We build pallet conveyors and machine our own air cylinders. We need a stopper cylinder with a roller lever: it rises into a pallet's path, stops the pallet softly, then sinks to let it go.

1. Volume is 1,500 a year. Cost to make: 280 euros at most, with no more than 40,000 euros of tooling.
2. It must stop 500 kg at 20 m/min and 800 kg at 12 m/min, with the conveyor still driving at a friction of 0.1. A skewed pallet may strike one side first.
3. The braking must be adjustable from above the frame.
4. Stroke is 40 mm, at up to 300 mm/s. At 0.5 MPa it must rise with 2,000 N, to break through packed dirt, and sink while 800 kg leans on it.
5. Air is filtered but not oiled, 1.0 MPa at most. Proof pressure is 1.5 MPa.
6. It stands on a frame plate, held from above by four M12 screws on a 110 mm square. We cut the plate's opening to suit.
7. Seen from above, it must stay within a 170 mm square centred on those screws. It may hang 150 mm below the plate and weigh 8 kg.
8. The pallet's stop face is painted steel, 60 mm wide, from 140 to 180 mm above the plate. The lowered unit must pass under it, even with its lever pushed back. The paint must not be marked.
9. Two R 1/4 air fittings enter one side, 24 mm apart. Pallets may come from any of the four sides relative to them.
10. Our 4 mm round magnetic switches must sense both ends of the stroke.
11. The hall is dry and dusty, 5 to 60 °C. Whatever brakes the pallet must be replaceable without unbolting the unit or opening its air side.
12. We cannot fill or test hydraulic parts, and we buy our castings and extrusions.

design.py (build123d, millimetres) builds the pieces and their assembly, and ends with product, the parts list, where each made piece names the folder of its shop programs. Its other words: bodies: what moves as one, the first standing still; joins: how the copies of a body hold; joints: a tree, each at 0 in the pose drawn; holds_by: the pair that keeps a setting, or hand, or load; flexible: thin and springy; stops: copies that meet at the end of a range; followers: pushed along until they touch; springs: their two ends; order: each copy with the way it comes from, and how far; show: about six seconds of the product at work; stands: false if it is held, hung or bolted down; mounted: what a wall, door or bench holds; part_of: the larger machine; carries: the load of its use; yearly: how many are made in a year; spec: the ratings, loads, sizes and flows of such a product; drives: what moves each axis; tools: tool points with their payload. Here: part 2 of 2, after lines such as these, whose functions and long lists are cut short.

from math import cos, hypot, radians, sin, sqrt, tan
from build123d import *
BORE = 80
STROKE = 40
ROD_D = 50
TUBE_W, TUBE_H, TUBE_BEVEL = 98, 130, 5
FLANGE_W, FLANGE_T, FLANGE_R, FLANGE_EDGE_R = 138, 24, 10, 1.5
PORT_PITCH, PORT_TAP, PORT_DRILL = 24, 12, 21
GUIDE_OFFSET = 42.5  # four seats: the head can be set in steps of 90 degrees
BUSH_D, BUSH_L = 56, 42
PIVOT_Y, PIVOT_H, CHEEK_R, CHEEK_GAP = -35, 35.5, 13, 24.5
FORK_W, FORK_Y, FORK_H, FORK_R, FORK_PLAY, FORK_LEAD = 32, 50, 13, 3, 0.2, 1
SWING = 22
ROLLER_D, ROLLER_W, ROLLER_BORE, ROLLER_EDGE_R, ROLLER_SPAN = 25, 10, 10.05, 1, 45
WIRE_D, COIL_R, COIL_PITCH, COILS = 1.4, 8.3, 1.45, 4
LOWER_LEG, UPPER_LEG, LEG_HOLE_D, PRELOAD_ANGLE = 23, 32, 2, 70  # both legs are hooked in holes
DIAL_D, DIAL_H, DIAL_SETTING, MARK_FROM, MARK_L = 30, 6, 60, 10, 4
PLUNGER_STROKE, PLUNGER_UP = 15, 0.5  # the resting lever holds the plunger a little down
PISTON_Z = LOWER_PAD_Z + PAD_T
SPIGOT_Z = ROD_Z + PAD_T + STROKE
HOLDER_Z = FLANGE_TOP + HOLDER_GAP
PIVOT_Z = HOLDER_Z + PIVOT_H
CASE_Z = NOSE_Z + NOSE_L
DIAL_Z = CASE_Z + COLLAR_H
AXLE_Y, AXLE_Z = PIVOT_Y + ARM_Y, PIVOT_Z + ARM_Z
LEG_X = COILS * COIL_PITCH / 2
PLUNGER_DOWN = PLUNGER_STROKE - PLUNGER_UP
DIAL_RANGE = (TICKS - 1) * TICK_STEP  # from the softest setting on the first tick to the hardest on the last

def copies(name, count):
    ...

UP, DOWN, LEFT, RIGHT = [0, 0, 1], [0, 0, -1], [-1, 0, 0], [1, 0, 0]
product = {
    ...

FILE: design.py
    "joints": [
        {"name": "lift", "type": "slide", "on": "housing", "moves": "head", "at": [0, 0, SPIGOT_Z + BUSH_L / 2], "axis": UP, "range": [0, STROKE]},
        {"name": "lever", "type": "hinge", "on": "head", "moves": "lever", "at": [0, PIVOT_Y, PIVOT_Z], "axis": LEFT, "range": [0, SWING]},
        {"name": "left roller", "type": "hinge", "on": "lever", "moves": "left roller", "at": [(ROLLER_W - ROLLER_SPAN) / 2, AXLE_Y, AXLE_Z], "axis": LEFT},
        {"name": "right roller", "type": "hinge", "on": "lever", "moves": "right roller", "at": [(ROLLER_SPAN - ROLLER_W) / 2, AXLE_Y, AXLE_Z], "axis": LEFT},
        {"name": "damping", "type": "hinge", "on": "head", "moves": "adjuster", "at": [0, 0, DIAL_Z], "axis": UP,
         "range": [-DIAL_SETTING, DIAL_RANGE - DIAL_SETTING], "holds_by": ["Dial lock screw-1", "Damping dial-1"]},
        {"name": "plunger", "type": "slide", "on": "head", "moves": "plunger", "at": [0, 0, CASE_Z], "axis": UP, "range": [-PLUNGER_DOWN, PLUNGER_UP]},
    ],
    # The only supply is air, through the two ports; the 5/2 valve, the throttles and the switches that sense the magnet belong to the conveyor.
    # The piston is the motor: rated at 0.5 MPa, peak at 1.0 MPa, both upward; downward it gives 1530 and 3060 N
    "drives": [{"joint": "lift", "by": ["Tube-1", "Piston-1"], "rated": 2510, "peak": 5020, "speed": 300, "brake": False}],
    "tools": [{"on": "Roller pin-1", "at": [0, AXLE_Y, AXLE_Z], "payload_kg": 0}],  # the conveyor bears the pallet's weight
    "stops": [
        {"joint": "lift", "at": 0, "between": ["Piston-1", "Cushion pad-1"]},
        {"joint": "lift", "at": STROKE, "between": ["Cushion pad-2", "Rod cover-1"]},
        {"joint": "lever", "at": 0, "between": ["Lever-1", "Lever holder-1"]},
        {"joint": "lever", "at": SWING, "between": ["Lever-1", "Lever holder-1"]},
        {"joint": "damping", "at": -DIAL_SETTING, "between": ["Damping dial-1", "Absorber case-1"]},
        {"joint": "damping", "at": DIAL_RANGE - DIAL_SETTING, "between": ["Damping dial-1", "Absorber case-1"]},
        {"joint": "plunger", "at": -PLUNGER_DOWN, "between": ["Plunger-1", "Absorber case-1"]},  # the lever lands 0.9 before this
        {"joint": "plunger", "at": PLUNGER_UP, "between": ["Plunger-1", "Absorber case-1"]},  # reached with the lever off
    ],
    "followers": [{"joint": "plunger", "between": ["Plunger-1", "Lever-1"], "toward": 1}],  # by the cartridge's own spring
    "springs": [
        {"copy": "Lever spring-1", "from": ["head", [-LEG_X, PIVOT_Y - COIL_R, PIVOT_Z - LOWER_LEG]],
         "to": ["lever", [LEG_X, PIVOT_Y - COIL_R, PIVOT_Z + UPPER_LEG]]},
    ],
    "order": [
        {"group": "head", "steps": [  # it stays together when seals are changed
            {"put": ["Piston rod-1"]},
            {"put": ["Lever holder-1"], "from": UP, "travel": 25},  # 300 N m by a key in the rod's socket, the holder in a vice: 42 kN, of which a stop needs 32
            {"put": ["Holder set screw-1"], "from": LEFT, "travel": 20},
            {"put": ["Holder set screw-2"], "from": RIGHT, "travel": 20}]},
        {"group": "piston", "steps": [
            {"put": ["Piston-1"]},
            {"put": ["Piston seal-1"], "from": DOWN, "travel": 15},
            {"put": ["Wear ring-1"], "from": UP, "travel": 20},
            {"put": ["Magnet ring-1"], "from": UP, "travel": 10},
            {"put": ["Stud O-ring-1"], "from": UP, "travel": 10}]},
        {"group": "spacer", "steps": [
            {"put": ["Magnet spacer-1"]},
            {"put": ["Cushion pad-2"], "from": UP, "travel": 10}]},
        {"group": "cover", "steps": [
            {"put": ["Rod cover-1"]},
            {"put": ["Rod bush-1"], "from": DOWN, "travel": 50},
            {"put": ["Rod seal-1"], "from": UP, "travel": 20},
            {"put": ["End O-ring-1"], "from": DOWN, "travel": 20},
            {"put": ["Guide rod-1"], "from": UP, "travel": 25},  # 55 N m: 23 kN, of which the foot needs 16.5 to stay seated
            {"put": ["@head"], "from": UP, "travel": 150},  # rod, bush, rod seal and fork take lithium soap grease, NLGI 2: the air is not oiled
            {"put": ["@spacer"], "from": DOWN, "travel": 50},  # the stud's shank centres it
            {"put": ["@piston"], "from": DOWN, "travel": 50},
            {"put": ["Piston washer-1"], "from": DOWN, "travel": 30},
            {"put": ["Piston nut-1"], "from": DOWN, "travel": 30}]},  # 70 N m, against a key in the rod's socket
        {"group": "plate", "steps": [
            {"put": ["Bottom plate-1"]},
            {"put": ["End O-ring-2"], "from": UP, "travel": 20},
            {"put": ["Cushion pad-1"], "from": UP, "travel": 10}]},
        {"group": "lever", "steps": [
            {"put": ["Lever-1"]},
            {"put": ["Lever spring-1"], "from": DOWN, "travel": 50},
            {"put": ["Lever bush-1"], "from": LEFT, "travel": 15},
            {"put": ["Lever bush-2"], "from": RIGHT, "travel": 15}]},
        {"put": ["Tube-1"]},
        {"put": copies("Passage plug", 2), "from": DOWN, "travel": 15},
        {"put": copies("Passage O-ring", 2), "from": UP, "travel": 10},
        {"put": ["@cover"], "from": UP, "travel": 120},  # bore, piston seal, wear ring and O-rings take the same grease
        {"put": copies("Bolt washer", 4), "from": DOWN, "travel": 25},
        {"put": copies("Cover bolt", 4), "from": DOWN, "travel": 150},  # 20 N m
        {"put": ["@plate"], "from": DOWN, "travel": 35},
        {"put": ["Plate circlip-1"], "from": DOWN, "travel": 15},
        {"put": ["Absorber case-1", "Damping dial-1", "Plunger-1"], "from": UP, "travel": 145},  # keyway toward its set screw
        {"put": ["Absorber set screw-1"], "from": RIGHT, "travel": 20},  # M4 set screws take 1.5 N m
        {"put": ["Dial lock screw-1"], "from": LEFT, "travel": 20},
        {"put": ["@lever"], "from": UP, "travel": 60},
        {"put": ["Lever pin-1"], "from": RIGHT, "travel": 70},
        {"put": ["Lever circlip-1"], "from": LEFT, "travel": 20},
        {"put": ["Lever circlip-2"], "from": RIGHT, "travel": 10},
        {"put": ["Roller pin-1"], "from": RIGHT, "travel": 45},
        *[{"put": [f"{name}-{k}"], "from": way, "travel": 20} for k, way in ((1, LEFT), (2, RIGHT)) for name in ("Roller", "Roller washer", "Roller circlip")],
        {"put": ["Label-1"], "from": LEFT, "travel": 10},
    ],
    "show": [
        {"move": {"lift": STROKE}, "seconds": 1},  # the head rises into the pallet's path
        {"move": {"lever": SWING, "left roller": -55, "right roller": -55}, "seconds": 1.5},  # the absorber brakes the pallet
        {"move": {"lift": 0, "left roller": 130, "right roller": 130}, "seconds": 1.5},  # the head sinks, its rollers running down the pallet's face
        {"move": {"lever": 0, "left roller": 360, "right roller": 360}, "seconds": 1.5},  # the springs reset the lever as the pallet passes
    ],
    "carries": [{"on": copies("Roller", 2), "newtons": 800, "way": [0, 1, 0]}],  # 800 kg of pallets at a friction of 0.1
    "stands": False,
    "mounted": ["Rod cover-1"],
    "part_of": "pallet conveyor",
    "spec": {
        "grams": 6820,
        "size": [FLANGE_W, None, 255],
        "mates": [["Rod cover-1", "holes 110"], ["Rod cover-1", "Rc1/4"]],
        "work": [{"drive": "lift", "by": "fluid", "out": "lift", "travel": STROKE, "newtons": 2000, "rated": 2510}],
        "loads": [
            {"in": "Tube-1", "bar": 15},  # proof pressure
            {"joint": "plunger", "newtons": 4310},  # braking 500 kg from 20 m/min or 800 kg from 12 m/min, the dial set to suit
            {"on": "Roller pin-1", "newtons": 3000, "way": [0, 1, 0]},  # the peak of that braking
            {"on": "Guide rod-1", "newtons": 1250, "way": RIGHT, "at": [0, GUIDE_OFFSET, HOLDER_Z + STROKE + FORK_H / 2]},  # that peak on one roller
        ],
        "flows": [
            {"of": "air", "bar": 10, "in": [-PORT_PITCH / 2, 2 - FLANGE_W / 2, TUBE_H + FLANGE_T / 2], "out": [0, -(BORE + ROD_D) / 4, SPIGOT_Z - STROKE / 2], "bore": 3},
            {"of": "air", "bar": 10, "in": [PORT_PITCH / 2, 2 - FLANGE_W / 2, TUBE_H + FLANGE_T / 2], "out": [0, -(BORE + ROD_D) / 4, PISTON_Z + STROKE / 2],
             "open": {"lift": STROKE}, "bore": 3},
        ],
    },
}
